**Leg brace that holds both knees bent**

**Who and why**
- A small performance company wants a wearable art piece for one dancer, who stands and walks in a set crouch.
- The right leg wears a white, faceted shell on its outer side, from upper thigh to above the ankle. The left leg shows its bare, angular structure.

**Goals**
- Hold both knees at 60° of bend: thighs 24° and shins 36° from upright.
- Resist 60 N·m at each knee, whether the wearer straightens or sinks, and give no more than 15°.
- The wearer's own legs carry the body weight. It is not a seat.
- Leave hips, ankles and feet free. No power supply and no noise.
- Come off by hand, without tools.

**Fit, in the crouch**
- Knee axes 455 mm (right) and 435 mm (left) above the floor.
- Right leg: about 190 mm across at the upper thigh, 125 at the knee, 120 at the calf, 90 above the ankle.
- Left leg: about 170, 115, 125 and 85 mm.
- Worn over leggings, with bare feet.

**Limits**
- Whole set: 2 kg at most.
- Nothing lower than 60 mm or higher than 850 mm above the floor.
- The shell survives a 150 N hand pull on its largest projections and 50 N on its rims at the knee.
- Indoors, 10 to 35 °C, with sweat. Up to 15 minutes at a time.
- Sold as costume, with no medical claim.

**Volume and cost**
- Two sets a year, made to measure.
- A premium piece: look and fit come before cost, but there is no budget for tooling.

**Maker**
- A costume and prop workshop with sewing, metalwork, casting, woodworking, printing and plastics benches, and outside suppliers for machining, sheet metal, moulding and laser cutting.

The designer's answer:

**What the knee asks for**

The brace has one job: to keep a 60° angle against 60 N·m, either way. The body weight stays in the legs, so nothing needs to reach the floor or the hip. What loads the brace is a couple. The leg pushes forward on one strap and backward on another, and the closer the two straps, the harder the push. On the right thigh I can place bands 80 and 184 mm above the knee, so each takes 60,000 / 104 = 577 N. On the right shin they sit 186 mm apart and take 323 N. The four middle straps of the left leg are spaced 145 mm on thigh and shin, which gives 414 N each.

A lockable hinge would let the dancer straighten up between scenes. It would also put the full moment through a small lock, and the brief asks for one angle only. I cut the angle into solid members instead. There is no pivot, motor or cable, so nothing needs power and no mechanism makes a noise.

**One member twists, two do not**

The simplest layout is one flat member on the outer side of each leg. On the right, the upper thigh band pulls about 90 mm beside such a member, so it twists it with 577 × 0.09 = 52 N·m. In a section 58 × 9 mm that is a shear stress of 3 × 52,000 / (58 × 81) = 33 MPa, several times what plywood takes. The member would also walk round the limb. So each leg lies between two members and its push acts in their planes. The right leg has a spine outside, under the shell, and a stay inside. The left leg has two bare splints. If the two share the load evenly, each member takes 30 N·m.

All four are 9 mm birch plywood, routed and varnished. Aluminium is the alternative. But the stay and the outer splint need their width, 58 and 54 mm at the knee, for strap slots whatever the material, and the same outline in 3 mm aluminium weighs a third more (3 × 2.7 against 9 × 0.68). Above 12 mm, which the left splints may need, plywood is the heavier, and the choice there is open again. Routing needs no tooling, so each pair can follow its wearer's measurements. The edges of outlines and slots get a 1.5 mm radius, because webbing and leg bear on them.

The stay is 55 mm wide across its rounded knee: 30,000 / (9 × 55² / 6) = 6.6 MPa. Through the calf band's slots it comes to a little over 7, before any stress peaks. The inner splint keeps a sharp inside corner of 4 mm radius for the angular look. I estimate a local peak of about 22 MPa there, still to be tested. The outer splint is the critical one. It probably takes about 37 of the left knee's 60 N·m, and its weakest section runs through the slanted slots just above the knee. A plain bending sum there gives about 10 MPa. With the slots' stress peaks and the straps' inward pull added, I estimate that it uses up to three quarters of its strength. Its face grain therefore follows the thigh arm, where those slots lie. A break could throw the dancer, so both left splints must be thicker, until full load takes at most half their strength; how thick has to be worked out with the longer slots that wider straps need.

**Hoops that pull fore and aft**

Each strap is a hoop that lies on the leg nearly all round, so it pulls on the wood fore and aft and needs little tension. The right leg has four white bands, 55 mm wide. The left has six black straps, 20 mm wide, which leave its structure in view. Buckles would put hard lumps on the limb, so I close everything with hook and loop.

On the stay and the outer splint, both ends of a strap come up through a shared 6 mm slot. One goes round the web at the edge. The other goes round the bar beside the slot and down a second, 4 mm slot. The tail then runs back to the leg, and its hooks begin only where it lies on the strap, so the load shears them and does not peel them. On the spine and the inner splint a sewn keeper ties the strap to the wood. The top and ankle straps of the left leg lie beyond the inner splint's ends and have none.

I allow a third of the strap's tension in the tail. The worst tab is the left ankle strap's: 123 N on 100 × 20 mm of hooks, or 6.2 N/cm². New hook and loop holds 7 to 10. That margin is thin, so worn tabs must be replaced. A tab that lets go can also make the dancer fall, so the left leg's straps must be 40 mm wide: 123 / (10 × 4) = 3.1 N/cm². The top one must also sit 10 mm lower, or its longer slots would run out through the end of the splint. Each of the fourteen tails has a free end without hooks, 25 mm on a band and 20 mm on a strap, to peel it by.

EVA foam pads, 6 mm thick, line the wood and are cut away where a strap needs the room. Two rubber patches on each member grip the leg.

**A shell that carries only itself**

The shell is some 555 mm tall as worn, with wings and sharp facets. Forming sheet over a carved buck, or laminating in a mould, means making a buck or mould for each wearer, and the bosses would have to be bonded in afterwards. I print it in white PLA with bosses, gussets and pad seats in one piece. It is split into nine segments, each under 150 mm high on the bed, standing on its lower seam. The seams zigzag along facet edges, so they read as part of the pattern.

The wall is 3 mm, growing to 7 mm in the wings and up to 11 and 13 mm at the roots of the two big ones. With 150 N on a wing I estimate 25 MPa in its root, along the layers, against about 45 for PLA. The rim at the front of the shin wing is 12 mm thick.

Two M5 screws hold each segment. They run into flanged sleeve nuts pressed into the spine from the leg side. A nut's plain end stands 2.2 mm out of the wood and enters a short slot in the segment's boss, which locates it. Because the seams interlock, a segment drops onto its nuts and then slides 3 mm toward the knee. The screws are 20, 25 and 30 mm long. Every tip stops 3 mm short of the nut's leg end and still has 8 mm of nut round it.

The shell touches the leg's bands only through two curved foam pads beside the knee. The rims of the knee window are set to stand 10 mm or more off kneecap and shin.

**Putting it together**

Press in the nuts, then stick on pads and patches. Sew the hook tabs on while the straps lie flat. Thread the straps and sew the laps and keepers by hand, at places marked during a fitting. Fit the knee segment first, then work outward. Tighten the screws to 0.3 N·m with low-strength threadlocker, so that the flanges do not crush the wood. To replace a segment, take the shell off from that end inward. The wearer sits, each unit goes on from the front with its rear tails, and those of the top and ankle straps, out of their slots, and the straps are closed from the ankle up.

**Against the brief**

- 60° of bend: met; it is cut into all four members. How it divides into 24° and 36° depends on the wearer's stance.
- 60 N·m at each knee: missed on the left leg as drawn, since the outer splint may use three quarters of its strength and not the half that I allow; how thick both splints must be has to be worked out with the wider straps' slots. All four members are then to be tested, the outer splint first.
- Give of 15° at most: to be tested. I expect 5 to 10° from flesh and webbing.
- Mass of 2 kg: 1.5 to 1.7 kg by estimate as drawn, to be added up again with the changes and weighed.
- Height range: met. The outer splint ends about 80 mm above the floor, and the top strap reaches about 750 mm.
- Hips and feet free: met, since nothing is fastened above the thigh or below the shin. Ankles free: to be tested, since the outer splint's lower end passes beside the left ankle and the wider strap there comes 10 mm closer to the instep.
- Fit to the legs: drawn to the given sizes without the cuffs, for which wood and shell must still make room; to be confirmed at the fitting.
- Hand pull of 150 N and 50 N on the rims: to be tested. The feet of bosses and gussets are the places to inspect.
- Off without tools: met; peel the tails and draw them out of their slots.
- No power: met. No noise: to be tested for creaks in wear, and missed when the brace comes off, since hook and loop rips audibly. Whether that rip may be heard is a question for the buyer.
- 10 to 35 °C and sweat: met for the PLA, which softens near 60 °C, so the shell must not be left in a hot car. How the varnish and webbing stand up to sweat is to be tested.
- 15 minutes of wear: missed at full load, to be tested below it, and the weakest point. At full load the left shin strap presses with 414 / (20 × 94) = 0.22 MPa as drawn and still 414 / (40 × 94) = 0.11 MPa when 40 mm wide, and the lower thigh band with 577 / (55 × 144) = 0.07 MPa. A tourniquet uses about 0.035. I cannot accept this for the narrow black lines on the left leg, and the wearer must not strain against the brace for long. Broad cuffs, stiff behind their padding and clear of the kneecap and the hollow of the knee, must spread the push on both legs; their size has to be worked out and tried on, and they will hide some of the bare structure that the brief wants shown. How much of it may go is for the buyer to say. Even for 0.035 MPa the two on the right thigh would be 577 / (0.035 × 144) = 114 and 577 / (0.035 × 162) = 102 mm broad and would run into each other, so the bands there must sit further apart than 104 mm.
- Two sets a year without tooling: met.
- Costume, with no medical claim: none is made here, and label and sale must make none either.
- Cost: not costed.

**Too tight and too weak to dance in yet**

The model that follows still shows the brace without these changes. Cuffs, straps and splints all hold up its release, and so do the buyer's answers about the rip and the hidden structure.

design.py (build123d, millimetres) builds the pieces and their assembly, and ends with product, the parts list, where each made piece names the folder of its shop programs. Its other words: bodies: what moves as one, the first standing still; joins: how the copies of a body hold; joints: a tree, each at 0 in the pose drawn; order: each copy with the way it comes from, and how far; show: about six seconds of the product at work; stands: false if it is held, hung or bolted down; prop: only held or worked on; limbs: a latch, tab or flap that bends as part of its piece; yearly: how many are made in a year; spec: the ratings, loads, sizes and flows of such a product. Part 1 of 2:

FILE: design.py
"""Leg brace that holds both knees bent: a faceted printed shell on a plywood spine and an inner stay for the right leg, two bare plywood splints for the left."""
from collections import namedtuple
from functools import cache
from math import asin, atan2, copysign, cos, degrees, hypot, pi, radians, sin, sqrt, tan

from build123d import *


# ---- Pose. Each unit has its origin at the corner of its wood: x forward, y to the wearer's left, z up. ----
THIGH_LEAN, SHIN_LEAN = 24, 36  # from upright; both knees are locked at their sum
RIGHT = Location((139, -215, 455), (1, 0, -8))  # y = 0 is the spine's outer face; the knee's axis is level with this corner
LEFT = Location((143, 139, 388), (0, 0, 3))  # y = 0 lies midway between the splints; they cross the leg askew, so the knee's axis lies 47 above this corner
SPLINT_OFFSET, INNER_SPLAY, OUTER_SPLAY = 72, 4.5, 4  # the splints' outer faces at the knee; they open toward the hip
OUTER_AHEAD = 10  # the outer splint's corner stands a little before the inner one's
OUTER_TOE_IN = 3  # it also opens toward the rear, which keeps its lower end off the ankle bone
STAY_AT, STAY_SPLAY, STAY_TOE_IN = (-15, 159, -35), 10.5, 2  # the stay's corner, on the inner side of the right knee
INNER = Pos(0, -SPLINT_OFFSET, 0) * Rot(INNER_SPLAY, 0, 0)
OUTER = Pos(OUTER_AHEAD, SPLINT_OFFSET, 0) * Rot(-OUTER_SPLAY, 0, -OUTER_TOE_IN)
STAY = Pos(STAY_AT) * Rot(-STAY_SPLAY, 0, -STAY_TOE_IN)
FLEXED_RADIUS = 70  # of a leg's centre line round the knee

# ---- Wooden members: arm lengths, width at the corner, taper of each edge, corner radii, the side (y) on which the leg lies, the arm that the face grain follows, and the places of the grip patches ----
# Each leg lies between two members, so that its push acts in their planes and twists neither. Grain along an arm halves the stress in the inside corner.
THIGH, SHIN = 1, -1
Member = namedtuple("Member", "thigh shin width taper inside_r outside_r end_r side grain grips")
SPINE = Member(226, 342, 60, 1 / 120, 60, 105, 10, 1, THIGH, (132, -207))
INNER_STAY = Member(260, 310, 58, 1 / 50, 60, 120, 15, -1, THIGH, (160, -170))
INNER_SPLINT = Member(230, 246, 58, 1 / 32, 4, 2, 2, 1, SHIN, (132, -132))  # inside corner rounded for the cutter
OUTER_SPLINT = Member(355, 368, 54, 1 / 80, 30, 2, 6, -1, THIGH, (132, -132))
WOOD = {"Spine": (SPINE, RIGHT, "Spine"), "Inner stay": (INNER_STAY, RIGHT, "Stay"), "Inner splint": (INNER_SPLINT, LEFT, "Inner"), "Outer splint": (OUTER_SPLINT, LEFT, "Outer")}
PLY, EDGE_R = 9, 1.5
SLOT, SHARED_SLOT = 4, 6  # for one tape, and for both ends of a strap
SCORE_AT, SCORE_DEPTH, SCORE_SHORT = -18, 0.3, 14  # the fine line across the inner splint's shin arm; it stops short of the inside corner
PAD, PAD_INSET, PAD_GAP = 6, EDGE_R, 1  # EVA foam, cut away wherever a strap passes
BAND_ROOM = 22  # a spine pad is cut away so far past the leg's middle
PAD_BRIDGE = 9  # a splint's pad runs on past a strap within so far of the edge that the leg curves away from
GRIP, PATCH_R = (40, 24, 1.5), 3  # rubber patch on two pads of each member, and the corners of patches and notches

# ---- Straps. Each is a hoop that lies on the leg nearly all round, so that it pulls on the wood fore and aft and needs little tension. ----
# A keeper ties it to one member. On the other both its ends come up through a shared slot: one goes round the web at the edge,
# the other round the bar beside the slot and down a second slot. A tail then runs straight back to the leg, and only there do its hooks begin.
Tape = namedtuple("Tape", "width slot web lap pull")  # length of its slots, the wood of a web or bar, a sewn lap, and the free end, which has no hooks
BAND = Tape(55, 64, 13, 40, 25)  # white loop-faced webbing that does not stretch
STRAP = Tape(20, 27, 10, 30, 20)  # black loop-faced webbing
KEEPER = Tape(25, 31, 10, 22, 0)  # sewn onto a band on both sides of the spine's web, so that the spine cannot walk round the leg
KEEPER_FOOT = 14  # a black keeper is woven through both slots of the inner splint, and sewn onto its strap between them and over this much at each end
WEB, WEB_GAP = 1.5, 0.15  # thickness of all tapes, and the pile between two layers
LAYER, BEND = WEB + WEB_GAP, EDGE_R + WEB / 2
TAB_SEAM = 12  # a strap's end is sewn over this much of its hook tab
STRAP_PLAY, SLACK_R = 0.1, 10  # off the wood; the radius of a bend that no edge shapes
# Distance from the corner, the leg's centre there, its half depth and half width under the strap, and the degrees by which the strap dips toward the front.
Girth = namedtuple("Girth", "along x y r half tilt", defaults=[0])
BANDS = {"Upper thigh": Girth(184, -30, 95, 88, 81), "Lower thigh": Girth(80, -22, 86, 75, 72), "Calf": Girth(-114, -5, 72, 60, 58), "Ankle": Girth(-300, 10, 61, 48, 47)}
STRAPS = {"Top": Girth(330, 32, -1, 86, 85), "Thigh": Girth(198, 31, 1, 82, 73), "Over knee": Girth(53, 20, -1, 61, 60, 11),
          "Under knee": Girth(-55, -18, 1, 58, 57), "Shin": Girth(-200, -6, 2, 51, 47), "Ankle": Girth(-323, 9, 0, 42, 41)}
PAD_CUTS = {INNER_STAY: BANDS.values(), INNER_SPLINT: [STRAPS["Shin"]], OUTER_SPLINT: [STRAPS["Top"], STRAPS["Ankle"]]}  # where a strap leaves no room for foam beside it
FRONT, REAR = 1, -1
Strap = namedtuple("Strap", "tape girth closed edge kept")  # the member that it is closed on, the edge by which the shared slot lies there, and the member that its keeper ties it to
TAPES = {
    **{f"{name} band": Strap(BAND, girth, INNER_STAY, FRONT, SPINE) for name, girth in BANDS.items()},  # the front span is made to measure; the tail draws the leg into it
    "Top strap": Strap(STRAP, STRAPS["Top"], OUTER_SPLINT, REAR, None),
    "Thigh strap": Strap(STRAP, STRAPS["Thigh"], OUTER_SPLINT, FRONT, INNER_SPLINT),
    "Over knee strap": Strap(STRAP, STRAPS["Over knee"], OUTER_SPLINT, FRONT, INNER_SPLINT),
    "Under knee strap": Strap(STRAP, STRAPS["Under knee"], OUTER_SPLINT, REAR, INNER_SPLINT),
    "Shin strap": Strap(STRAP, STRAPS["Shin"], OUTER_SPLINT, REAR, INNER_SPLINT),
    "Ankle strap": Strap(STRAP, STRAPS["Ankle"], OUTER_SPLINT, REAR, None)}
# A tail's strap, and the side of the leg on which it lies; how far past the point where it meets the leg its hooks begin; their length; the angle at which the free end stands up.
Tail = namedtuple("Tail", "strap side start hook flare")
TAILS = {
    "Upper thigh band": Tail("Upper thigh band", REAR, 0, 50, 15),
    "Lower thigh band": Tail("Lower thigh band", REAR, 0, 50, 5),
    "Calf band": Tail("Calf band", REAR, 0, 40, 5),
    "Ankle band": Tail("Ankle band", REAR, 0, 40, 35),
    "Top strap": Tail("Top strap", FRONT, 80, 110, 15),
    "Thigh strap": Tail("Thigh strap", FRONT, 35, 110, 10),
    "Over knee strap": Tail("Over knee strap", FRONT, 0, 70, 5),
    "Under knee strap": Tail("Under knee strap", FRONT, 0, 65, 25),
    "Shin strap": Tail("Shin strap", FRONT, 0, 70, 20),
    "Ankle strap": Tail("Ankle strap", FRONT, 0, 100, 5),
    "Thigh rear strap": Tail("Thigh strap", REAR, 0, 80, 15),
    "Over knee rear strap": Tail("Over knee strap", REAR, 0, 75, 15),
    "Under knee rear strap": Tail("Under knee strap", REAR, 0, 80, 10),
    "Shin rear strap": Tail("Shin strap", REAR, 0, 70, 10)}

# ---- Shell fastening ----
SCREWS = [(201, 25), (156, 25), (133, 20), (90, 20), (68, 20), (52, 20), (26, 20), (-3, 25), (-32, 25), (-62, 20),
          (-84, 25), (-123, 30), (-157, 30), (-186, 30), (-223, 25), (-283, 25), (-306, 20), (-326, 20)]  # along the centre line, length; two a segment
SCREW_D, HEAD_D, HEAD_H = 5, 9.5, 3.7  # ISO 7045 M5
SCREW_TIP = 5.8  # into the spine: the tip stays inside its nut
SCREW_HOLE, SEAT_D, COLLAR_D, BOSS_D, RIB, RIB_GAP = 5.5, 10.5, 10, 14, 2.5, 1  # collars, bosses and rib
GUSSET, GUSSET_LONG, GUSSET_SHORT = 4, 48, 26  # across each boss, standing on the spine; short beside a keeper
NUT_D, NUT_L, FLANGE_D, FLANGE_T = 6.4, 10, 11, 1  # flanged sleeve nut M5; its plain end stands out of the spine and locates a segment
KNURL_D, KNURL_L, KNURL_TEETH = 7, 7, 18  # its crests cut into the wood
NUT_HOLE, RECESS_D, NUT_SEAT = 6.5, 11.5, 7.8
PILOT_SEAT, PILOT_DEPTH, PILOT_SLIDE = 6.8, 3, 3  # a short slot in each boss: the seams interlock, so a segment drops on its nuts and then slides home
LEAD_IN = 0.5
WING_PAD, WING_PAD_R, LAND_RIM = (26, 44), 66, 1  # width and length of the foam in the wings, and its radius on the leg

# ---- Shell. A point on it is (distance along the leg from the knee, degrees from the outer side toward the front, radius). ----
SHELL_AXIS, SHELL_BEND = 75, 120  # its axis lies so far inside the spine's face, and rounds the knee at this radius
WALL, WALL_MOST = 3, 7
THICK = {"Upper wing segment": (-16, 120), **dict.fromkeys(("Knee segment", "Shin wing segment", "Middle shin segment"), (-4, 120)),
         "Top thigh segment": (-20, 22), "Ankle segment": (0, 32)}  # between these angles the wall is thick, against a hand's pull
ROOTS = {"Upper wing segment": (5, 70, 11), "Middle shin segment": (10, 34, 13)}  # and between these it is deeper still, at the roots of the big wings
OVER_SPINE = 30  # degrees up to which a root must clear the spine's face
LIP, SHIN_WING_LIP, REAR_LIP = 7, 12, 4  # thickness at the rim; the rear rim is thin to clear thigh and calf
REAR_OF = -34  # degrees at which the rear rim begins
SEAM_GAP, INNER_GAP = 0.5, 1.4  # between two segments' walls, and between what stands inside them
CORE_R = 40  # nothing of the shell comes nearer to its axis
MM_A_DEGREE = 1.6  # of the shell laid flat
BEVEL, RIM_BEVEL = 0.4, 1.2  # on a segment's edges all round, and on the leg side of its rims
BED_TURN = {"Upper wing segment": 20, "Knee segment": 40, "Middle shin segment": 45, "Lower shin segment": 45, "Ankle segment": 45}  # as they stand on the printer's bed
# The shell bears on the leg only through the two bands beside the knee. The rims of the knee window stand 10 or more clear of kneecap and shin.
WING_LANDS = {"Upper wing segment": ((67, 88, 54), 1, -9), "Middle shin segment": ((-124, 62, 58), 0, 3)}  # the middle of a pad's face, and its pitch and yaw
SEAMS = [  # each from the rear rim to the front rim; the first and the last are the shell's top and bottom edges
    [(233, -23, 85), (237, -10, 95), (233, 2, 90), (233, 15, 82), (232, 29, 92), (233, 45, 93), (223, 66, 69), (210, 80, 71)],
    [(153, -45, 93), (147, -36, 92), (152, -25, 101), (152, -19, 107), (146, -9, 104), (145, 0, 93), (144, 11, 88), (154, 18, 91), (153, 29, 99), (151, 38, 105),
     (155, 51, 86), (161, 79, 67)],
    [(78, -35, 88), (80, -19, 97), (81, -9, 96), (79, 1, 89), (81, 9, 85), (90, 16, 88), (85, 32, 100), (86, 44, 100), (90, 62, 77), (87, 77, 78), (86, 93, 83)],
    [(36, -38, 89), (37, -25, 97), (38, -15, 101), (39, -8, 97), (40, 3, 89), (39, 11, 88), (33, 26, 92), (33, 34, 89), (36, 51, 76), (35, 64, 79), (32, 75, 81),
     (33, 91, 82), (34, 109, 80)],
    [(-39, -41, 87), (-30, -33, 93), (-22, -24, 108), (-30, -10, 106), (-21, -3, 101), (-9, 4, 95), (-9, 10, 96), (-6, 17, 97), (-26, 28, 92)],
    [(-91, -44, 83), (-88, -37, 90), (-82, -23, 100), (-77, -15, 95), (-72, -6, 91), (-66, 6, 92), (-62, 16, 94), (-50, 24, 88), (-43, 29, 87)],
    [(-121, -46, 80), (-116, -32, 103), (-117, -22, 103), (-121, -13, 95), (-142, 2, 99), (-148, 13, 96), (-149, 21, 91), (-123, 27, 91), (-109, 38, 88), (-95, 47, 90),
     (-87, 58, 93), (-100, 80, 80), (-104, 99, 82)],
    [(-193, -54, 75), (-197, -34, 101), (-202, -23, 107), (-195, -12, 95), (-194, 2, 104), (-194, 14, 105), (-193, 23, 95), (-204, 36, 84), (-213, 39, 87)],
    [(-291, -42, 65), (-300, -27, 88), (-292, -17, 97), (-293, -5, 91), (-295, 2, 93), (-293, 14, 101), (-291, 21, 90), (-283, 26, 85), (-282, 37, 84)],
    [(-352, -48, 59), (-364, -24, 64), (-362, 2, 80), (-359, 15, 91), (-354, 28, 82), (-349, 41, 89)],]
SEGMENTS = {  # between one seam and the next: the corners of its two rims, from the top down, and the ridges and valleys that its facets meet in
    "Top thigh segment": dict(
        rear=[(224, -27, 98), (208, -41, 96), (194, -49, 96), (172, -48, 95)], front=[(198, 85, 70), (176, 74, 73), (170, 80, 70)],
        creases=[
            [(222, -14, 109), (185, -9, 111), (146, -9, 104)], [(222, -14, 109), (237, -10, 95)],
            [(222, -14, 109), (224, 1, 98), (225, 16, 91), (211, 12, 94), (212, 26, 105), (213, 37, 112), (209, 43, 110), (182, 47, 104), (164, 37, 106), (173, 31, 103), (186, 34, 104), (213, 37, 112)],
            [(186, 34, 104), (182, 47, 104)], [(225, 16, 91), (232, 29, 92)], [(233, 45, 93), (213, 37, 112)],
            [(209, 43, 110), (210, 62, 82), (178, 60, 82), (161, 49, 92), (155, 51, 86)], [(164, 37, 106), (151, 38, 105)],
            [(185, -9, 111), (175, -17, 107), (152, -19, 107)], [(211, 12, 94), (195, 6, 93), (179, 12, 95), (166, 25, 98), (154, 18, 91)], [(193, 24, 98)],
            [(181, 0, 101)], [(226, -21, 103), (207, -19, 106), (183, -23, 101), (152, -25, 101)], [(199, -29, 96), (183, -23, 101)], [(190, -38, 98)],
            [(167, -34, 98), (147, -36, 92)]]),
    "Middle thigh segment": dict(
        rear=[(131, -46, 91), (116, -45, 89), (100, -38, 88)], front=[(146, 71, 72), (122, 70, 78), (109, 75, 79)],
        creases=[
            [(153, -45, 93), (138, -33, 90), (130, -24, 93), (112, -19, 97), (96, -20, 100), (101, -31, 91)],
            [(146, -9, 104), (132, -9, 101), (102, -10, 101), (81, -9, 96)], [(152, -19, 107), (130, -24, 93)], [(96, -20, 100), (102, -10, 101)],
            [(122, -1, 92), (112, 15, 88), (90, 16, 88)], [(153, 29, 99), (132, 35, 102), (108, 33, 99), (85, 32, 100)],
            [(132, 35, 102), (138, 42, 105), (131, 45, 102), (118, 42, 101), (99, 45, 97), (86, 44, 100)], [(151, 38, 105), (138, 42, 105)],
            [(155, 51, 86), (143, 60, 79), (124, 53, 85), (100, 57, 81), (90, 62, 77)], [(103, 68, 78), (87, 77, 78)], [(144, 11, 88), (133, 23, 93)], [(120, -37, 87)]]),
    "Upper wing segment": dict(
        rear=[], front=[(84, 107, 81), (71, 115, 88), (50, 117, 94)],
        creases=[
            [(85, 32, 100), (71, 23, 95), (54, 24, 93), (33, 26, 92)], [(71, 23, 95), (54, 33, 96), (61, 43, 99), (86, 44, 100)],
            [(61, 43, 99), (48, 39, 93), (33, 34, 89)], [(90, 16, 88), (58, 17, 91), (39, 11, 88)], [(81, 9, 85), (62, 8, 87)],
            [(90, 62, 77), (77, 62, 75), (56, 60, 79), (36, 51, 76)], [(55, 49, 87)], [(77, 62, 75), (73, 74, 79), (86, 93, 83)],
            [(86, 93, 83), (59, 82, 98), (51, 71, 92), (35, 64, 79)], [(71, 98, 87), (56, 101, 89), (33, 91, 82)], [(81, -9, 96), (62, -12, 100), (38, -15, 101)]]),
    "Knee segment": dict(
        rear=[(-2, -40, 88)], front=[(12, 96, 76), (10, 85, 78), (12, 62, 79), (14, 44, 77), (-1, 36, 83)],
        creases=[
            [(33, 26, 92), (12, 20, 94), (-6, 17, 97)], [(12, 20, 94), (10, 31, 92), (33, 34, 89)], [(10, 31, 92), (-26, 28, 92)], [(21, 38, 85), (14, 44, 77)],
            [(36, 51, 76), (23, 49, 77)], [(39, -8, 97), (5, -11, 102), (-30, -10, 106)], [(37, -25, 97), (5, -21, 103), (-22, -24, 108)], [(3, -32, 95)], [(13, 5, 89)],
            [(32, 75, 81), (22, 71, 80)]]),
    "Under knee segment": dict(
        rear=[(-73, -42, 87)], front=[],
        creases=[
            [(-30, -10, 106), (-55, -14, 103), (-72, -6, 91)], [(-9, 10, 96), (-35, 13, 97), (-62, 16, 94)], [(-35, 13, 97), (-26, 28, 92)],
            [(-30, -33, 93), (-71, -34, 90), (-88, -37, 90)], [(-22, -24, 108), (-82, -23, 100)], [(-9, 4, 95), (-42, 3, 92)]]),
    "Shin wing segment": dict(
        rear=[], front=[(-62, 35, 80), (-67, 43, 81), (-64, 60, 83), (-63, 73, 79), (-65, 88, 78)],
        creases=[
            [(-77, -15, 95), (-99, -12, 92), (-121, -13, 95)],
            [(-72, -6, 91), (-93, 0, 97), (-114, 2, 103), (-137, 4, 102), (-136, 15, 101), (-111, 21, 101), (-85, 10, 96), (-66, 6, 92)], [(-114, 2, 103), (-111, 21, 101)],
            [(-62, 16, 94), (-89, 22, 94), (-111, 21, 101)], [(-50, 24, 88), (-75, 23, 88), (-99, 29, 86), (-123, 27, 91)], [(-75, 23, 88), (-62, 35, 80)], [(-86, 38, 84)],
            [(-69, 51, 84), (-95, 47, 90)], [(-64, 60, 83), (-87, 58, 93)], [(-63, 73, 79), (-100, 80, 80)], [(-82, -23, 100), (-113, -27, 106)]]),
    "Middle shin segment": dict(
        rear=[(-151, -49, 76), (-172, -53, 76)], front=[(-123, 97, 86), (-137, 88, 81), (-143, 74, 76), (-156, 65, 79), (-165, 62, 82), (-182, 53, 101)],
        creases=[
            [(-116, -32, 103), (-157, -37, 92), (-197, -34, 101)], [(-117, -22, 103), (-138, -24, 105), (-164, -24, 102), (-202, -23, 107)],
            [(-147, -17, 97), (-130, -13, 94)], [(-147, -17, 97), (-172, -13, 95), (-195, -12, 95)], [(-155, -6, 94), (-179, -5, 97), (-194, 2, 104)],
            [(-142, 2, 99), (-155, 3, 101), (-183, 4, 104), (-194, 14, 105)], [(-148, 13, 96), (-157, 18, 96), (-179, 19, 101), (-194, 14, 105)],
            [(-179, 19, 101), (-177, 31, 91), (-204, 36, 84)], [(-149, 21, 91), (-150, 32, 84), (-150, 47, 93), (-167, 48, 98), (-204, 36, 84)],
            [(-150, 47, 93), (-165, 62, 82)], [(-123, 27, 91), (-128, 33, 88), (-134, 43, 92), (-118, 48, 95), (-112, 57, 100), (-87, 58, 93)],
            [(-112, 57, 100), (-143, 74, 76)], [(-112, 57, 100), (-117, 79, 87), (-123, 97, 86)], [(-167, 48, 98), (-182, 53, 101)], [(-109, 38, 88), (-134, 43, 92)]]),
    "Lower shin segment": dict(
        rear=[(-214, -50, 73), (-236, -45, 71), (-265, -47, 65)], front=[(-226, 33, 87), (-257, 35, 82)],
        creases=[
            [(-197, -34, 101), (-222, -26, 107), (-240, -30, 97), (-257, -30, 87), (-277, -25, 95), (-292, -17, 97)], [(-222, -26, 107), (-222, -21, 102), (-213, -10, 93)],
            [(-222, -21, 102), (-248, -19, 94), (-242, -10, 91), (-213, -10, 93)],
            [(-194, 2, 104), (-212, 8, 104), (-236, 7, 108), (-251, 14, 103), (-251, 25, 86), (-226, 33, 87)],
            [(-212, 8, 104), (-209, 18, 97), (-231, 19, 101), (-251, 14, 103)], [(-236, 7, 108), (-231, 19, 101)], [(-209, 18, 97), (-211, 31, 87), (-213, 39, 87)],
            [(-244, -2, 94), (-275, -5, 92), (-293, -5, 91)], [(-236, 7, 108), (-250, 5, 102), (-282, 7, 106), (-279, 16, 108), (-269, 26, 85), (-257, 35, 82)],
            [(-268, -21, 97)], [(-270, -35, 78)], [(-219, -38, 88)]]),
    "Ankle segment": dict(
        rear=[(-318, -42, 66)], front=[(-319, 32, 82)],
        creases=[
            [(-300, -27, 88), (-312, -24, 87), (-337, -27, 80), (-355, -27, 79), (-352, -4, 82), (-344, 7, 95), (-339, 20, 95), (-317, 21, 90), (-313, 8, 97), (-344, 7, 95)],
            [(-317, 21, 90), (-324, 30, 82), (-349, 41, 89)], [(-339, 20, 95), (-354, 28, 82)], [(-292, -17, 97), (-320, -17, 92), (-355, -27, 79)], [(-321, -7, 86)],
            [(-355, -27, 79), (-364, -24, 64)]]),
}

# ---- The wearer, who is no part of the product: sections (along, x, y, radius) between the straps, from the hip down ----
RIGHT_LEG = [(330, -22, 116, 100), (270, -24, 108, 94), (28, -20, 82, 68), (-8, -13, 77, 63), (-42, -7, 75, 61), (-175, -4, 74, 61), (-225, 0, 69, 56), (-360, 24, 64, 44)]
LEFT_LEG = [(385, 28, 0, 88), (265, 33, 0, 85), (125, 28, 0, 71), (22, 11, 0, 58), (-2, 0, 0, 56), (-25, -11, 0, 56), (-105, -17, 0, 62), (-145, -12, 0, 59), (-260, 1, 0, 44)]
RIGHT_FOOT, LEFT_FOOT = Location((-63, -122, 0), (0, 0, -29)), Location((-44, 128, 0), (0, 0, 9))
FOOT = [(-2, -48, 150, 21, 37), (7, -61, 163, 30, 46), (18, -65, 164, 33, 48), (29, -63, 140, 33, 45), (41, -57, 103, 33, 40), (53, -50, 71, 34, 36), (65, -45, 52, 36, 36), (76, -42, 43, 38, 38)]  # z, heel, front, half widths
TOES = [(28, 196, 13), (7, 195, 10), (-10, 188, 9.5), (-26, 178, 9), (-39, 164, 8.5)]  # toward the other foot, tip, radius
TOE, CUFF_R = 64, 44


def station(along, bend=0):
    """The plane square to the leg so far from the knee (thigh +, shin -): x forward, z up the leg. With bend the corner is rounded."""
    half, mean = radians(THIGH_LEAN + SHIN_LEAN) / 2, radians(SHIN_LEAN - THIGH_LEAN) / 2
    reach = bend * tan(half)
    part = max(-1, min(1, along / reach)) if bend else (1 if along > 0 else -1)
    lean = mean - part * half
    ahead, up = Vector(cos(lean), 0, -sin(lean)), Vector(sin(lean), 0, cos(lean))
    centre = Vector(cos(mean), 0, -sin(mean)) * (-bend / cos(half))
    return Plane(centre + ahead * bend + up * (along - part * reach), x_dir=ahead, z_dir=up)


def across(y):
    """The upright plane at y, on which a sketch's (x, y) is the unit's (x, z); it faces -y."""
    return Plane.XZ.offset(-y)


def side_view(point):
    return point.X, point.Z


# ---------------------------------------------------------------- shell


def spot(along, angle, radius):
    return station(along, SHELL_BEND).from_local_coords((radius * sin(radians(angle)), SHELL_AXIS - radius * cos(radians(angle)), 0))


def radial(along, angle, radius):
    """The plane at a point of the shell: x up the leg, z away from its axis."""
    return Plane(spot(along, angle, radius), x_dir=station(along, SHELL_BEND).z_dir, z_dir=spot(along, angle, 1) - spot(along, angle, 0))


def flat(corner):
    return corner[1] * MM_A_DEGREE, corner[0]


def left_of(a, b, c):
    return (b[0] - a[0]) * (c[1] - a[1]) - (b[1] - a[1]) * (c[0] - a[0])


def seams_of(name):
    k = list(SEGMENTS).index(name)
    return SEAMS[k], SEAMS[k + 1]


def border(name):
    """A segment's corners all round: down the rear rim, along the lower seam, up the front rim, back along the upper seam."""
    upper, lower = seams_of(name)
    return SEGMENTS[name]["rear"] + lower + SEGMENTS[name]["front"][::-1] + upper[::-1]


def sides(loop):
    return list(zip(loop, loop[1:] + loop[:1]))


@cache
def facets(name):
    """The triangles that span a segment's border and creases: each open edge takes the corner that sees it widest."""
    creases = SEGMENTS[name]["creases"]
    corners = sorted({corner for line in [border(name), *creases] for corner in line})
    open_edges, found = sides(border(name)), []
    edges = [(flat(a), flat(b)) for a, b in open_edges + [pair for line in creases for pair in zip(line, line[1:])]]
    while open_edges:
        a, b = open_edges.pop(0)
        p, q = flat(a), flat(b)
        width = lambda r: atan2(left_of(p, q, r), (p[0] - r[0]) * (q[0] - r[0]) + (p[1] - r[1]) * (q[1] - r[1]))
        blocked = lambda r: any(left_of(end, r, u) * left_of(end, r, v) < 0 and left_of(u, v, end) * left_of(u, v, r) < 0 for end in (p, q) for u, v in edges)
        c = next(c for c in sorted(corners, key=lambda c: -width(flat(c))) if left_of(p, q, flat(c)) > 1e-6 and not blocked(flat(c)))
        found.append((a, b, c))
        for edge in (b, c), (c, a):
            if edge in open_edges:
                open_edges.remove(edge)
            else:
                open_edges.append(edge[::-1])
                edges.append((flat(edge[0]), flat(edge[1])))
    return found


@cache
def rim():
    return SEAMS[0] + SEAMS[-1] + [end for seam in SEAMS for end in (seam[0], seam[-1])] + [c for rims in SEGMENTS.values() for c in rims["rear"] + rims["front"]]


@cache
def depths():
    """How far the inside lies under each corner: a full wall under its steepest facet, and more in the wings, round the end screws and at the rim."""
    depth = {}
    for name in SEGMENTS:
        start, end = THICK.get(name, (0, 0))
        for facet in facets(name):
            a, b, c = (spot(*corner) for corner in facet)
            for corner in facet:
                slope = (b - a).cross(c - a).normalized().dot(radial(*corner).z_dir)
                depth[corner] = WALL_MOST if start < corner[1] < end else max(depth.get(corner, 0), min(WALL / slope, WALL_MOST))
    return depth | {corner: REAR_LIP if corner[1] < REAR_OF else LIP for corner in rim()} | dict.fromkeys(SEGMENTS["Shin wing segment"]["front"], SHIN_WING_LIP)


def depth_in(name, corner):
    start, end, root = ROOTS.get(name, (0, 0, 0))
    _, angle, radius = corner
    if angle < OVER_SPINE:
        root = min(root, radius - (SHELL_AXIS + RIB_GAP) / cos(radians(angle)))
    return max(depths()[corner], root if start < angle < end and corner not in rim() else 0)


def faceted(name, outside, inside, gap, bevelled=False):
    """The solid between two radii, given for each corner, that stops half the gap short of the segment's seams."""
    shift, inward, loop = {}, {}, border(name)
    for seam, way in zip(seams_of(name), (-1, 1)):
        if seam in SEAMS[1:-1]:
            for k, corner in enumerate(seam):
                line = Vector(flat(seam[min(k + 1, len(seam) - 1)])) - Vector(flat(seam[max(k - 1, 0)]))
                shift[corner] = line.normalized().rotate(Axis.Z, 90) * (way * gap / 2)
    for last, corner, coming in zip(loop[-1:] + loop, loop, loop[1:] + loop):
        a, b = ((Vector(flat(q)) - Vector(flat(p))).normalized().rotate(Axis.Z, 90) for p, q in ((last, corner), (corner, coming)))
        inward[corner] = (a + b) / (1 + a.dot(b))

    def point(corner, radius, inset=0):
        move = shift.get(corner, Vector()) + inward.get(corner, Vector()) * inset
        return spot(corner[0] + move.Y, corner[1] + move.X / MM_A_DEGREE, radius)

    def profile(corner):
        """A corner's points from the outside to the inside."""
        high, low, bevel = outside(corner), inside(corner), RIM_BEVEL if corner in rim() else BEVEL
        if not bevelled:
            return [point(corner, high), point(corner, low)]
        return [point(corner, high, BEVEL), point(corner, high - BEVEL), point(corner, low + bevel), point(corner, low, bevel)]

    triangles = [[profile(corner)[k] for corner in facet] for facet in facets(name) for k in (0, -1)]
    for a, b in (map(profile, sorted(side)) for side in sides(loop)):
        for k in range(len(a) - 1):
            triangles += [[a[k], b[k], b[k + 1]], [a[k], b[k + 1], a[k + 1]]]
    return Solid(Shell([Face(Wire.make_polygon(triangle)) for triangle in triangles])).fix()


def screw_at(along):
    return station(along, SHELL_BEND).origin


def lean_at(along):
    """Of the shell's cross-section in the side view, in degrees."""
    forward = station(along, SHELL_BEND).x_dir
    return degrees(atan2(forward.Z, forward.X))


def land_place(name):
    """The middle of a wing pad's face: x round the leg, y toward it, z along it."""
    at, pitch, yaw = WING_LANDS[name]
    return radial(*at).location * Rot(yaw, pitch, 0) * Plane((0, 0, 0), x_dir=(0, 1, 0), z_dir=(-1, 0, 0)).location


def curved(near, far, more=0):
    """A wing pad's outline, between two distances from the leg."""
    radius, turn = WING_PAD_R + (near + far) / 2, (WING_PAD[1] + 2 * more) / WING_PAD_R
    runs = [Run(-radius * sin(turn / 2), WING_PAD_R - radius * cos(turn / 2), -turn / 2, radius * turn, radius)]
    return runs, WING_PAD[0] + 2 * more, far - near


def segment_place(name):
    """A segment's own origin: on the spine's face between its screws, z up the leg."""
    k = list(SEGMENTS).index(name)
    return station((SCREWS[2 * k][0] + SCREWS[2 * k + 1][0]) / 2, SHELL_BEND).location * Rot(0, 0, BED_TURN.get(name, 0))


def outward(name):
    """The way along the leg from the knee to a segment; it slides home against it."""
    k = list(SEGMENTS).index(name)
    return Plane(segment_place(name)).z_dir * (1 if SCREWS[2 * k][0] > 0 else -1)


def segment(name):
    k = list(SEGMENTS).index(name)
    screws, tall = SCREWS[2 * k:2 * k + 2], SHELL_AXIS - CORE_R
    wall = faceted(name, lambda c: c[2], lambda c: c[2] - depth_in(name, c), SEAM_GAP, bevelled=True)
    room = faceted(name, lambda c: c[2] - WALL / 2, lambda c: CORE_R, INNER_GAP)
    seats = [(side_view(screw_at(along) - outward(name) * PILOT_SLIDE / 2), side_view(screw_at(along))) for along, _ in screws]
    with BuildPart() as piece:
        with BuildSketch(across(0)):  # bosses, which all end on the spine's face
            for seat in seats:
                SlotCenterPoint(*seat, BOSS_D)
            for along, _ in screws:  # gussets, so that the shell cannot rock about its row of screws
                by_keeper = any(abs(along - girth.along) < KEEPER.slot / 2 + GUSSET for girth in BANDS.values())
                with Locations(side_view(screw_at(along))):
                    SlotOverall(GUSSET_SHORT if by_keeper else GUSSET_LONG, GUSSET, rotation=lean_at(along))
        extrude(amount=tall)
        with BuildSketch(across(-RIB_GAP)):  # the rib from boss to boss
            a, b = (Vector(side_view(screw_at(along))) for along, _ in screws)
            SlotCenterPoint((a + b) / 2, a, RIB)
        extrude(amount=tall)
        if name in WING_LANDS:  # the land that brings a pad down to its band
            with Locations(land_place(name)):
                add(ribbon(*curved(PAD, PAD + tall, LAND_RIM)))
        add(room, mode=Mode.INTERSECT)
        add(wall)
        for along, length in screws:  # clearance holes and flat seats: sunk into the facet on its high side, on a collar on its low side
            with Locations(across(SCREW_TIP - length).location * Pos(side_view(screw_at(along)))):
                Cylinder(COLLAR_D / 2, length - SCREW_TIP, align=(Align.CENTER, Align.CENTER, Align.MAX))
                Cylinder(SCREW_HOLE / 2, 2 * length, mode=Mode.SUBTRACT)
                Cylinder(SEAT_D / 2, tall, align=(Align.CENTER, Align.CENTER, Align.MIN), mode=Mode.SUBTRACT)
                Cone(SCREW_HOLE / 2, SCREW_HOLE / 2 + LEAD_IN, LEAD_IN, align=(Align.CENTER, Align.CENTER, Align.MAX), mode=Mode.SUBTRACT)
        for seat in seats:  # seats for the nuts' ends, with a lead-in
            with BuildSketch(across(0)):
                SlotCenterPoint(*seat, PILOT_SEAT)
            extrude(amount=PILOT_DEPTH, mode=Mode.SUBTRACT)
            with BuildSketch(across(LEAD_IN)):
                SlotCenterPoint(*seat, PILOT_SEAT + 4 * LEAD_IN)
            extrude(amount=3 * LEAD_IN, taper=45, mode=Mode.SUBTRACT)
    with BuildPart() as upright:
        with Locations(segment_place(name).inverse()):
            add(piece.part)
    return upright.part


def make_top_thigh_segment():
    return segment("Top thigh segment")


def make_middle_thigh_segment():
    return segment("Middle thigh segment")


def make_upper_wing_segment():
    return segment("Upper wing segment")


def make_knee_segment():
    return segment("Knee segment")


def make_under_knee_segment():
    return segment("Under knee segment")


def make_shin_wing_segment():
    return segment("Shin wing segment")


def make_middle_shin_segment():
    return segment("Middle shin segment")


def make_lower_shin_segment():
    return segment("Lower shin segment")


def make_ankle_segment():
    return segment("Ankle segment")


# ---------------------------------------------------------------- spine, stay, splints and pads


def half_width(member, along):
    return member.width / 2 - member.taper * abs(along)


def on_arm(along, x=0):
    return side_view(station(along).from_local_coords((x, 0, 0)))


def knee_corner(member, way, inset=0):
    """Where the two arms' front (1) or rear (-1) edges meet."""
    half, mean = radians(THIGH_LEAN + SHIN_LEAN) / 2, radians(SHIN_LEAN - THIGH_LEAN) / 2
    reach = way * (member.width / 2 - inset) / (cos(half) - way * member.taper * sin(half))
    return reach * cos(mean), -reach * sin(mean)


def arm_end(member, along, inset=0):
    return [on_arm(along, way * (half_width(member, along) - inset)) for way in (1, -1)]


def outline(member, inset=0):
    corners = [knee_corner(member, 1, inset), *arm_end(member, member.thigh - inset, inset), knee_corner(member, -1, inset), *arm_end(member, inset - member.shin, inset)[::-1]]
    radii = [member.outside_r, member.end_r, member.end_r, member.inside_r, member.end_r, member.end_r]
    with BuildSketch() as sketch:
        Polygon(*corners, align=None)
        for corner, radius in zip(corners, radii):
            fillet(sketch.vertices().sort_by_distance((*corner, 0))[0], radius)
    return sketch.sketch


def place_of(member):
    """In its unit."""
    return {SPINE: Location(), INNER_STAY: STAY, INNER_SPLINT: INNER, OUTER_SPLINT: OUTER}[member]


def strap_plane(girth):
    return Plane(station(girth.along).location * Rot(0, girth.tilt, 0))


@cache
def crossing(member, girth):
    """How far along its own arm a member meets a strap."""
    points = (place_of(member) * station(girth.along + step).location * Pos(0, member.side * PLY / 2, 0) for step in (0, 1))
    here, further = (strap_plane(girth).to_local_coords(point.position).Z for point in points)
    return round(girth.along - here / (further - here))


def crossing_plane(member, girth):
    """On a member's centre line where a strap crosses it: x forward along the strap, z along its slots."""
    return strap_plane(girth._replace(along=crossing(member, girth)))


def crossing_location(member, girth):
    """The same in the side view."""
    plane = crossing_plane(member, girth)
    return Location(side_view(plane.origin), degrees(atan2(plane.x_dir.Z, plane.x_dir.X)))


def keeper_edge(girth):
    """The spine's edge that lies nearer to the leg's middle."""
    return FRONT if girth.x > 0 else REAR


def tape_of(member):
    return {SPINE: KEEPER, INNER_STAY: BAND}.get(member, STRAP)


def straps_on(member):
    return [strap for strap in TAPES.values() if member in (strap.closed, strap.kept)]


def edge_at(member, girth, high):
    """Along a strap, from a member's centre line to its edge: at the most (high > 0) or at the least, within so much of the strap's middle."""
    tilt = radians(girth.tilt)
    return half_width(member, crossing(member, girth)) / cos(tilt) + high * (tan(tilt) + member.taper)


def walls(member, girth):
    """From a member's centre line toward an edge: the outer and inner wall of the slot behind the web, and of the second slot behind the bar."""
    tape = tape_of(member)
    outer = edge_at(member, girth, -tape.width / 2) - tape.web
    inner = outer - (SHARED_SLOT if member in (INNER_STAY, OUTER_SPLINT) else SLOT)
    return outer, inner, inner - tape.web, inner - tape.web - SLOT


def slots(member):
    """Each slot's girth, its middle forward of the member's centre line, and its width."""
    found = []
    for _, girth, closed, edge, _ in straps_on(member):
        outer, inner, bar, back = walls(member, girth)
        if member is closed:
            found += [(girth, edge * (outer + inner) / 2, SHARED_SLOT), (girth, edge * (bar + back) / 2, SLOT)]
        else:
            found += [(girth, side * (outer + inner) / 2, SLOT) for side in ([keeper_edge(girth)] if member is SPINE else [REAR, FRONT])]
    return found


def score_line():
    return [Vector(station(SCORE_AT).from_local_coords((x, 0, 0))) for x in (SCORE_SHORT - INNER_SPLINT.width / 2, INNER_SPLINT.width / 2 + EDGE_R)]


def grain_place(member):
    """A member's own origin: at its corner, z along the face grain."""
    return Plane((0, 0, 0), x_dir=station(member.grain).x_dir, z_dir=station(member.grain).z_dir).location


def wooden(member, nuts=(), score=()):
    to_leg = (0, member.side, 0)
    with BuildPart() as piece:
        with BuildSketch(across(0)):
            add(outline(member))
            for girth, x, width in slots(member):
                with Locations(crossing_location(member, girth) * Pos(x, 0)):
                    SlotOverall(tape_of(member).slot, width, rotation=90, mode=Mode.SUBTRACT)
        extrude(amount=PLY, dir=to_leg)
        fillet(piece.faces().filter_by(Axis.Y).edges(), EDGE_R)  # every edge that a strap is drawn over or the leg meets
        if nuts:
            with Locations(*(Plane(screw_at(along) + Vector(0, PLY, 0), z_dir=to_leg) for along in nuts)):
                CounterBoreHole(NUT_HOLE / 2, RECESS_D / 2, PLY - NUT_SEAT, PLY)
                with Locations((0, 0, NUT_SEAT - PLY)):
                    CounterSinkHole(NUT_HOLE / 2, NUT_HOLE / 2 + LEAD_IN, NUT_SEAT, 90)
        if score:
            with BuildSketch(Plane(score[0], x_dir=to_leg, z_dir=score[1] - score[0])):
                RegularPolygon(SCORE_DEPTH, 4)
            extrude(amount=(score[1] - score[0]).length, mode=Mode.SUBTRACT)
    with BuildPart() as upright:
        with Locations(grain_place(member).inverse()):
            add(piece.part)
    return upright.part


def make_spine():
    return wooden(SPINE, nuts=[along for along, _ in SCREWS])


def make_inner_stay():
    return wooden(INNER_STAY)


def make_inner_splint():
    return wooden(INNER_SPLINT, score=score_line())


def make_outer_splint():
    return wooden(OUTER_SPLINT)


def notches(member):
    """Where foam is left out, from an edge inward: the girth, the notch's floor, its edge, its length."""
    if member is SPINE:
        return [(girth, girth.x - keeper_edge(girth) * (girth.r - girth.half + BAND_ROOM), keeper_edge(girth), BAND.slot) for girth in BANDS.values()]
    return [(girth, -edge * (member.width if girth in PAD_CUTS[member] else edge_at(member, girth, -tape.width / 2) - PAD_BRIDGE), edge, tape.slot)
            for tape, girth, _, edge, _ in straps_on(member)]


def pad(member, along):
    """The piece of foam on a member's leg side that lies so far from its corner. Two that would cover a whole member meet in a mitre at the knee."""
    with BuildPart() as piece:
        with BuildSketch(mode=Mode.PRIVATE) as sheet:
            add(outline(member, PAD_INSET))
            for girth, floor, edge, length in notches(member):
                with Locations(crossing_location(member, girth) * Pos(floor + edge * member.width, 0)):
                    RectangleRounded(2 * member.width, length, PATCH_R, mode=Mode.SUBTRACT)
        with BuildSketch(across(member.side * PLY)):
            add(sheet.faces().sort_by_distance(on_arm(along))[0])
        extrude(amount=PAD, dir=(0, member.side, 0))
        if member is not INNER_STAY:
            split(bisect_by=station(0, SHELL_BEND).offset(copysign(PAD_GAP / 2, along)), keep=Keep.TOP if along > 0 else Keep.BOTTOM)
    return piece.part


def make_spine_thigh_pad():
    return pad(SPINE, THIGH)


def make_spine_shin_pad():
    return pad(SPINE, SHIN)


def make_stay_top_pad():
    return pad(INNER_STAY, INNER_STAY.thigh)


def make_stay_thigh_pad():
    return pad(INNER_STAY, INNER_STAY.grips[0])


def make_stay_knee_pad():
    return pad(INNER_STAY, 0)


def make_stay_shin_pad():
    return pad(INNER_STAY, INNER_STAY.grips[1])


def make_inner_thigh_pad():
    return pad(INNER_SPLINT, THIGH)


def make_inner_shin_pad():
    return pad(INNER_SPLINT, SHIN)


def make_outer_thigh_pad():
    return pad(OUTER_SPLINT, THIGH)


def make_outer_shin_pad():
    return pad(OUTER_SPLINT, SHIN)


def make_grip_patch():
    with BuildPart() as piece:
        with BuildSketch():
            RectangleRounded(*GRIP[:2], PATCH_R)
        extrude(amount=GRIP[2])
    return piece.part


def make_wing_pad():
    return ribbon(*curved(0, PAD))


def grip_places(member):
    return [Plane(station(along).origin + Vector(0, member.side * (PLY + PAD), 0), x_dir=station(along).z_dir, z_dir=(0, member.side, 0)).location for along in member.grips]


# ---------------------------------------------------------------- straps
# A strap lies in one plane and is drawn taut round pulleys (x, y, r): the leg and the wood's edges. r > 0 turns it left.

Run = namedtuple("Run", "x y heading length r")  # a straight (r = 0) or an arc of a strap's middle layer


def ahead(run, far):
    """What is left of a run after so far."""
    if not run.r:
        return run._replace(x=run.x + far * cos(run.heading), y=run.y + far * sin(run.heading), length=run.length - far)
    heading = run.heading + far / run.r
    return Run(run.x + run.r * (sin(heading) - sin(run.heading)), run.y - run.r * (cos(heading) - cos(run.heading)), heading, run.length - far, run.r)


def after(run, length, r=0):
    """The run that goes on from its end."""
    return ahead(run, run.length)._replace(length=length, r=r)


def before(run, length, r=0):
    """The run that leads up to its start."""
    return ahead(run._replace(length=0, r=r), -length)


def tangent(a, b):
    (x0, y0, r0), (x1, y1, r1) = a, b
    far = hypot(x1 - x0, y1 - y0)
    skew = asin((r1 - r0) / far)
    heading = atan2(y1 - y0, x1 - x0) - skew
    return Run(x0 + r0 * sin(heading), y0 - r0 * cos(heading), heading, far * cos(skew), 0)


def taut(pulleys, first_lap, last_lap):
    """The runs from so far round the first pulley to so far round the last."""
    straights = [tangent(a, b) for a, b in zip(pulleys, pulleys[1:])]
    runs = [before(straights[0], first_lap, pulleys[0][2]), straights[0]]
    for straight, (_, _, r) in zip(straights[1:], pulleys[1:]):
        runs += [after(runs[-1], (straight.heading - runs[-1].heading) * r % (2 * pi * abs(r)), r), straight]
    return [*runs, after(runs[-1], last_lap, pulleys[-1][2])]


def stretch(runs, start, length):
    """So much of a strap, from so far along it."""
    found = []
    for run in runs:
        first, last = max(start, 0), min(start + length, run.length)
        if last > first:
            found.append(ahead(run, first)._replace(length=last - first))
        start -= run.length
    return found


def backward(runs):
    ends = [after(run, run.length, -run.r) for run in runs[::-1]]
    return [run._replace(heading=run.heading + pi) for run in ends]


def beside(run, gap):
    """The run that lies so far to its left."""
    x, y = run.x - gap * sin(run.heading), run.y + gap * cos(run.heading)
    return Run(x, y, run.heading, run.length * (1 - gap / run.r), run.r - gap) if run.r else run._replace(x=x, y=y)


def leg_pulley(girth, side, turn, layer=0):
    """The front or rear of the leg, under so many layers of tape."""
    return girth.x + side * (girth.r - girth.half), girth.y, turn * (girth.half + WEB / 2 + layer * LAYER)


def round_wood(member, girth, start, end, turn):
    """Three pulleys round the wood between two walls: up the first from the leg side, out on the outer face, and over the second.
    Where the wood slants to the leg, the tape twists to lie flat on it; here it stays square and takes in the slant"""
    place, half, inset, way = place_of(member) * crossing_plane(member, girth).location, tape_of(member).width / 2, EDGE_R - STRAP_PLAY, 1 if end > start else -1
    centres = [strap_plane(girth).to_local_coords((place * Pos(x, member.side * y, z)).position)
               for x in (start + way * inset, end - way * inset) for y in (inset, PLY - inset) for z in (-half, half)]
    (first, *_, second), (outer, *_, inner) = sorted(c.X for c in centres)[::way], sorted(c.Y for c in centres)[::member.side]
    return [(first, inner, turn * BEND), (first, outer, turn * BEND), (second, outer, turn * BEND)]


def round_web(member, girth, edge, turn):
    return round_wood(member, girth, edge * walls(member, girth)[0], edge * edge_at(member, girth, tape_of(member).slot / 2), turn)


def round_bar(member, girth, edge, turn):
    """Up the shared slot, over the bar, down the second slot and out under the wood again."""
    _, inner, bar, back = walls(member, girth)
    return [*round_wood(member, girth, edge * inner, edge * bar, turn), round_wood(member, girth, edge * back, edge * (back - SLOT), -turn)[0]]


def under_keeper(girth, turn, layer=0):
    """The pulley at which a keeper holds its band up to the spine."""
    return keeper_edge(girth) * (half_width(SPINE, girth.along) - KEEPER.web / 2), PLY + LAYER + WEB / 2 + SLACK_R, turn * (SLACK_R + layer * LAYER)


@cache
def lie(name):
    """A strap's runs: from its end at the web, which is a tail or a lap sewn under itself, round the leg to the tail at the bar. A tail ends on its hook tab, two layers up."""
    tape, girth, member, edge, kept = TAPES[name]
    laps, turn = {tail.side: tail.start + TAB_SEAM for tail in TAILS.values() if tail.strap == name}, -edge
    if edge in laps:
        first = [leg_pulley(girth, edge, -turn, 2), *round_web(member, girth, edge, -turn)[::-1]]
    else:
        first = [leg_pulley(girth, edge, -turn, -1), *round_web(member, girth, edge, turn)]
    hoop = [leg_pulley(girth, edge, turn), *([under_keeper(girth, turn)] if kept is SPINE else []), leg_pulley(girth, -edge, turn)]
    return taut([*first, *hoop, *round_bar(member, girth, edge, -turn), leg_pulley(girth, -edge, -turn, 2)], laps.get(edge, tape.lap), laps[-edge])


def tab_runs(name):
    """A hook tab's runs, and its place: it is drawn from where it comes out under the strap's end."""
    of, side, _, hook, flare = TAILS[name]
    end = (backward(lie(of)) if side == TAPES[of].edge else lie(of))[-1]
    root = beside(after(end, 0, end.r), copysign(LAYER, end.r))
    hooks = before(Run(0, 0, 0, 0, 0), TAB_SEAM, root.r)._replace(length=hook)
    lift = after(hooks, SLACK_R * radians(flare), -copysign(SLACK_R, root.r))
    return [hooks, lift, after(lift, TAPES[of].tape.pull - lift.length)], Location(root[:2], degrees(root.heading))


def band_keeper_runs(girth):
    """From a foot on the band, through the spine's slot, over its edge and down to the other foot."""
    edge = keeper_edge(girth)
    over, crown, legs = round_web(SPINE, girth, edge, edge)[1:], under_keeper(girth, edge, 1), [leg_pulley(girth, side, edge, 1) for side in (-edge, edge)]
    roots = []
    for foot, (x, _, _), side in zip((tangent(legs[0], crown), tangent(crown, legs[1])), over, (-edge, edge)):
        centres = beside(foot, -edge * BEND)
        roots.append((*ahead(centres, (x + side * 2 * BEND - centres.x) / cos(foot.heading))[:2], -edge * BEND))
    return footed([legs[0], roots[0], *over, roots[1], legs[1]], KEEPER.lap)


def strap_keeper_runs(girth, edge):
    """From a foot on the strap, over the inner splint's rear edge and down its slot, along the strap, up the front slot, and over the edge to the other foot."""
    radius = leg_pulley(girth, FRONT, 1, 1)[2] + BEND + WEB_GAP / 10  # of the bends' centres, a hair clear of the strap

    def root(x):
        aside = max(abs(x - girth.x) - (girth.r - girth.half), 0)
        return x, girth.y - sqrt(radius**2 - aside**2), -BEND

    webs = [sorted(round_web(INNER_SPLINT, girth, side, 1)[1:]) for side in (REAR, FRONT)]
    rear, front = ([root(a[0] - 2 * BEND), a, b, root(b[0] + 2 * BEND)] for a, b in webs)
    return footed([leg_pulley(girth, REAR, 1, 1), *rear, leg_pulley(girth, -edge, 1, 1), *front, leg_pulley(girth, FRONT, 1, 1)], KEEPER_FOOT)


def footed(pulleys, foot):
    """A keeper's runs, with so much before its first bend and after its last."""
    runs = taut(pulleys, foot, foot)
    return stretch(runs, runs[1].length, 2 * foot + sum(run.length for run in runs[2:-2]))


def keeper_runs(name):
    strap = TAPES[name]
    return band_keeper_runs(strap.girth) if strap.kept is SPINE else strap_keeper_runs(strap.girth, strap.edge)


def ribbon(runs, width, thickness=WEB):
    with BuildPart() as piece:
        with BuildSketch():
            with BuildLine():
                for run in (beside(run, way * thickness / 2) for run in runs for way in (1, -1)):
                    start, middle, end = (ahead(run, run.length * share)[:2] for share in (0, 0.5, 1))
                    ThreePointArc(start, middle, end) if run.r else Line(start, end)
                for tip in runs[0], after(runs[-1], 0):
                    Line(beside(tip, thickness / 2)[:2], beside(tip, -thickness / 2)[:2])
            make_face()
        extrude(amount=width / 2, both=True)
    return piece.part


def webbing(name):
    return ribbon(lie(name), TAPES[name].tape.width)


def hook_tab(name):
    return ribbon(tab_runs(name)[0], TAPES[TAILS[name].strap].tape.width)


def keeper(name):
    return ribbon(keeper_runs(name), tape_of(TAPES[name].kept).width)


def make_upper_thigh_band():
    return webbing("Upper thigh band")


def make_upper_thigh_band_tab():
    return hook_tab("Upper thigh band")


def make_upper_thigh_band_keeper():
    return keeper("Upper thigh band")


def make_lower_thigh_band():
    return webbing("Lower thigh band")


def make_lower_thigh_band_tab():
    return hook_tab("Lower thigh band")


def make_lower_thigh_band_keeper():
    return keeper("Lower thigh band")


def make_calf_band():
    return webbing("Calf band")

def make_calf_band_tab():
    return hook_tab("Calf band")


def make_calf_band_keeper():
    return keeper("Calf band")


def make_ankle_band():
    return webbing("Ankle band")


def make_ankle_band_tab():
    return hook_tab("Ankle band")


def make_ankle_band_keeper():
    return keeper("Ankle band")


def make_top_strap():
    return webbing("Top strap")


def make_top_strap_tab():
    return hook_tab("Top strap")


def make_thigh_strap():
    return webbing("Thigh strap")


def make_thigh_strap_tab():
    return hook_tab("Thigh strap")


def make_over_knee_strap():
    return webbing("Over knee strap")


def make_over_knee_strap_tab():
    return hook_tab("Over knee strap")


def make_under_knee_strap():
    return webbing("Under knee strap")


def make_under_knee_strap_tab():
    return hook_tab("Under knee strap")


def make_shin_strap():
    return webbing("Shin strap")


def make_shin_strap_tab():
    return hook_tab("Shin strap")


def make_ankle_strap():
    return webbing("Ankle strap")


def make_ankle_strap_tab():
    return hook_tab("Ankle strap")


def make_thigh_strap_keeper():
    return keeper("Thigh strap")


def make_thigh_rear_strap_tab():
    return hook_tab("Thigh rear strap")


def make_over_knee_strap_keeper():
    return keeper("Over knee strap")


def make_over_knee_rear_strap_tab():
    return hook_tab("Over knee rear strap")


def make_under_knee_strap_keeper():
    return keeper("Under knee strap")


def make_under_knee_rear_strap_tab():
    return hook_tab("Under knee rear strap")


def make_shin_strap_keeper():
    return keeper("Shin strap")


def make_shin_rear_strap_tab():
    return hook_tab("Shin rear strap")


def strap_place(name):
    return (RIGHT if TAPES[name].tape is BAND else LEFT) * strap_plane(TAPES[name].girth).location


def tab_place(name):
    return strap_place(TAILS[name].strap) * tab_runs(name)[1]


# ---------------------------------------------------------------- bought parts


def make_screw(length):
    with BuildPart() as piece:
        Cylinder(HEAD_D / 2, HEAD_H, align=(Align.CENTER, Align.CENTER, Align.MIN))
        fillet(piece.edges().sort_by(Axis.Z)[-1], 2.4)
        Cylinder(SCREW_D / 2, length, align=(Align.CENTER, Align.CENTER, Align.MAX))
        chamfer(piece.edges().sort_by(Axis.Z)[0], 0.6)
        with BuildSketch(Plane.XY.offset(HEAD_H)):  # cross recess
            Rectangle(4.6, 1)
            Rectangle(1, 4.6)
        extrude(amount=-2.4, mode=Mode.SUBTRACT)
    return piece.part


def make_sleeve_nut():
    with BuildPart() as piece:
        Cylinder(NUT_D / 2, NUT_L, align=(Align.CENTER, Align.CENTER, Align.MAX))
        chamfer(piece.edges().sort_by(Axis.Z)[0], 0.3)
        with BuildSketch():  # straight knurl, behind a plain pilot
            Polygon(*(Vector((KNURL_D if k % 2 else NUT_D - 0.1) / 2, 0).rotate(Axis.Z, 180 * k / KNURL_TEETH) for k in range(2 * KNURL_TEETH)), align=None)
        extrude(amount=-KNURL_L)
        Cylinder(FLANGE_D / 2, FLANGE_T, align=(Align.CENTER, Align.CENTER, Align.MIN))
        Hole(SCREW_D / 2)
    return piece.part


# ---------------------------------------------------------------- the wearer


def leg(unit, rows, tape, girths, foot, members):
    """Round in section, drawn in under each strap and flattened by the pads."""
    edges = [(girth.along + way * tape.width / 2, strap_plane(girth).location * Pos(girth.x, girth.y, way * tape.width / 2), girth.r, girth.half)
             for girth in girths.values() for way in (1, -1)]
    between = [(along, station(along, FLEXED_RADIUS).location * Pos(x, y), r, r) for along, x, y, r in rows]
    cuff = (foot * Pos(0, 0, FOOT[-1][0]) * Rot(0, 0, unit.orientation.Z - foot.orientation.Z), CUFF_R, CUFF_R)
    groups = [[]]
    for along, place, r, half in sorted(between + edges, key=lambda row: -row[0]):
        groups[-1].append((unit * place, r, half))
        if along in (edge[0] for edge in edges):
            groups.append(groups[-1][-1:])
    groups[-1].append(cuff)
    with BuildPart() as piece:
        for group in groups:
            for place, r, half in group:
                with BuildSketch(Plane(place * Rot(0, 0, 180))):
                    Ellipse(r, half)
            loft()
        for member in members:
            place = place_of(member)
            with BuildSketch(Plane(unit * place * across(member.side * (PLY + PAD)).location)):
                add(outline(member))
            extrude(amount=member.side * SPLINT_OFFSET, mode=Mode.SUBTRACT)
            add([unit * place * grip * make_grip_patch() for grip in grip_places(member)], mode=Mode.SUBTRACT)
    return piece.part


def make_right_leg():
    return leg(RIGHT, RIGHT_LEG, BAND, BANDS, RIGHT_FOOT, [SPINE, INNER_STAY])


def make_left_leg():
    return leg(LEFT, LEFT_LEG, STRAP, STRAPS, LEFT_FOOT, [INNER_SPLINT, OUTER_SPLINT])


def foot(inward):
    with BuildPart() as piece:
        for z, heel, front, narrow, wide in FOOT:
            with BuildSketch(Plane.XY.offset(z)):
                with BuildLine():
                    length, full = front - heel, min(1, (front - heel) / 200)
                    rim = [(0, 0), (0.13 - 0.07 * full, 0.68 * narrow), (0.5 - 0.28 * full, narrow), (0.8 - 0.1 * full, wide * (0.8 + 0.2 * full)), (0.93, 0.62 * wide * (0.85 + 0.4 * full))]
                    Spline(*((heel + length * u, y) for u, y in rim), (front, 0), *((heel + length * u, -y) for u, y in rim[:0:-1]), periodic=True)
                make_face()
        loft()
        for y, tip, r in TOES:
            plane = Plane(Location((tip, inward * y, r + 0.5), (0, 4, 3 * inward)))
            with BuildSketch(plane):
                SlotCenterPoint((-TOE / 2, 0), (-r, 0), 2 * r)
                split(bisect_by=Plane.XZ)
            revolve(axis=Axis(plane.origin, plane.x_dir))
        split(bisect_by=Plane.XY)
    return piece.part


def make_right_foot():
    return foot(1)


def make_left_foot():
    return foot(-1)


def screw_places(length):
    return [RIGHT * across(SCREW_TIP - length).location * Pos(side_view(screw_at(along))) for along, long in SCREWS if long == length]


if __name__ == "__main__":
    nut, grip, wing_pad = make_sleeve_nut(), make_grip_patch(), make_wing_pad()
    screw = {length: make_screw(length) for _, length in SCREWS}
    assembly = Compound(children=[
        RIGHT * grain_place(SPINE) * make_spine(),  # Spine-1
        RIGHT * segment_place("Top thigh segment") * make_top_thigh_segment(),  # Top thigh segment-1
        RIGHT * segment_place("Middle thigh segment") * make_middle_thigh_segment(),  # Middle thigh segment-1
        RIGHT * segment_place("Upper wing segment") * make_upper_wing_segment(),  # Upper wing segment-1
        RIGHT * segment_place("Knee segment") * make_knee_segment(),  # Knee segment-1
        RIGHT * segment_place("Under knee segment") * make_under_knee_segment(),  # Under knee segment-1
        RIGHT * segment_place("Shin wing segment") * make_shin_wing_segment(),  # Shin wing segment-1
        RIGHT * segment_place("Middle shin segment") * make_middle_shin_segment(),  # Middle shin segment-1
        RIGHT * segment_place("Lower shin segment") * make_lower_shin_segment(),  # Lower shin segment-1
        RIGHT * segment_place("Ankle segment") * make_ankle_segment(),  # Ankle segment-1
        *[place * screw[20] for place in screw_places(20)],  # Short screw
        *[place * screw[25] for place in screw_places(25)],  # Middle screw
        *[place * screw[30] for place in screw_places(30)],  # Long screw
        *[RIGHT * Location(screw_at(along) + Vector(0, NUT_SEAT, 0), (-90, 0, 0)) * nut for along, _ in SCREWS],  # Sleeve nut
        *[RIGHT * land_place(name) * wing_pad for name in WING_LANDS],  # Wing pad
        RIGHT * make_spine_thigh_pad(),  # Spine thigh pad-1
        RIGHT * make_spine_shin_pad(),  # Spine shin pad-1
        RIGHT * STAY * grain_place(INNER_STAY) * make_inner_stay(),  # Inner stay-1
        RIGHT * STAY * make_stay_top_pad(),  # Stay top pad-1
        RIGHT * STAY * make_stay_thigh_pad(),  # Stay thigh pad-1
        RIGHT * STAY * make_stay_knee_pad(),  # Stay knee pad-1
        RIGHT * STAY * make_stay_shin_pad(),  # Stay shin pad-1
        strap_place("Upper thigh band") * make_upper_thigh_band(),  # Upper thigh band-1
        strap_place("Lower thigh band") * make_lower_thigh_band(),  # Lower thigh band-1
        strap_place("Calf band") * make_calf_band(),  # Calf band-1
        strap_place("Ankle band") * make_ankle_band(),  # Ankle band-1
        tab_place("Upper thigh band") * make_upper_thigh_band_tab(),  # Upper thigh band tab-1
        tab_place("Lower thigh band") * make_lower_thigh_band_tab(),  # Lower thigh band tab-1
        tab_place("Calf band") * make_calf_band_tab(),  # Calf band tab-1
        tab_place("Ankle band") * make_ankle_band_tab(),  # Ankle band tab-1
        strap_place("Upper thigh band") * make_upper_thigh_band_keeper(),  # Upper thigh band keeper-1
        strap_place("Lower thigh band") * make_lower_thigh_band_keeper(),  # Lower thigh band keeper-1
        strap_place("Calf band") * make_calf_band_keeper(),  # Calf band keeper-1
        strap_place("Ankle band") * make_ankle_band_keeper(),  # Ankle band keeper-1
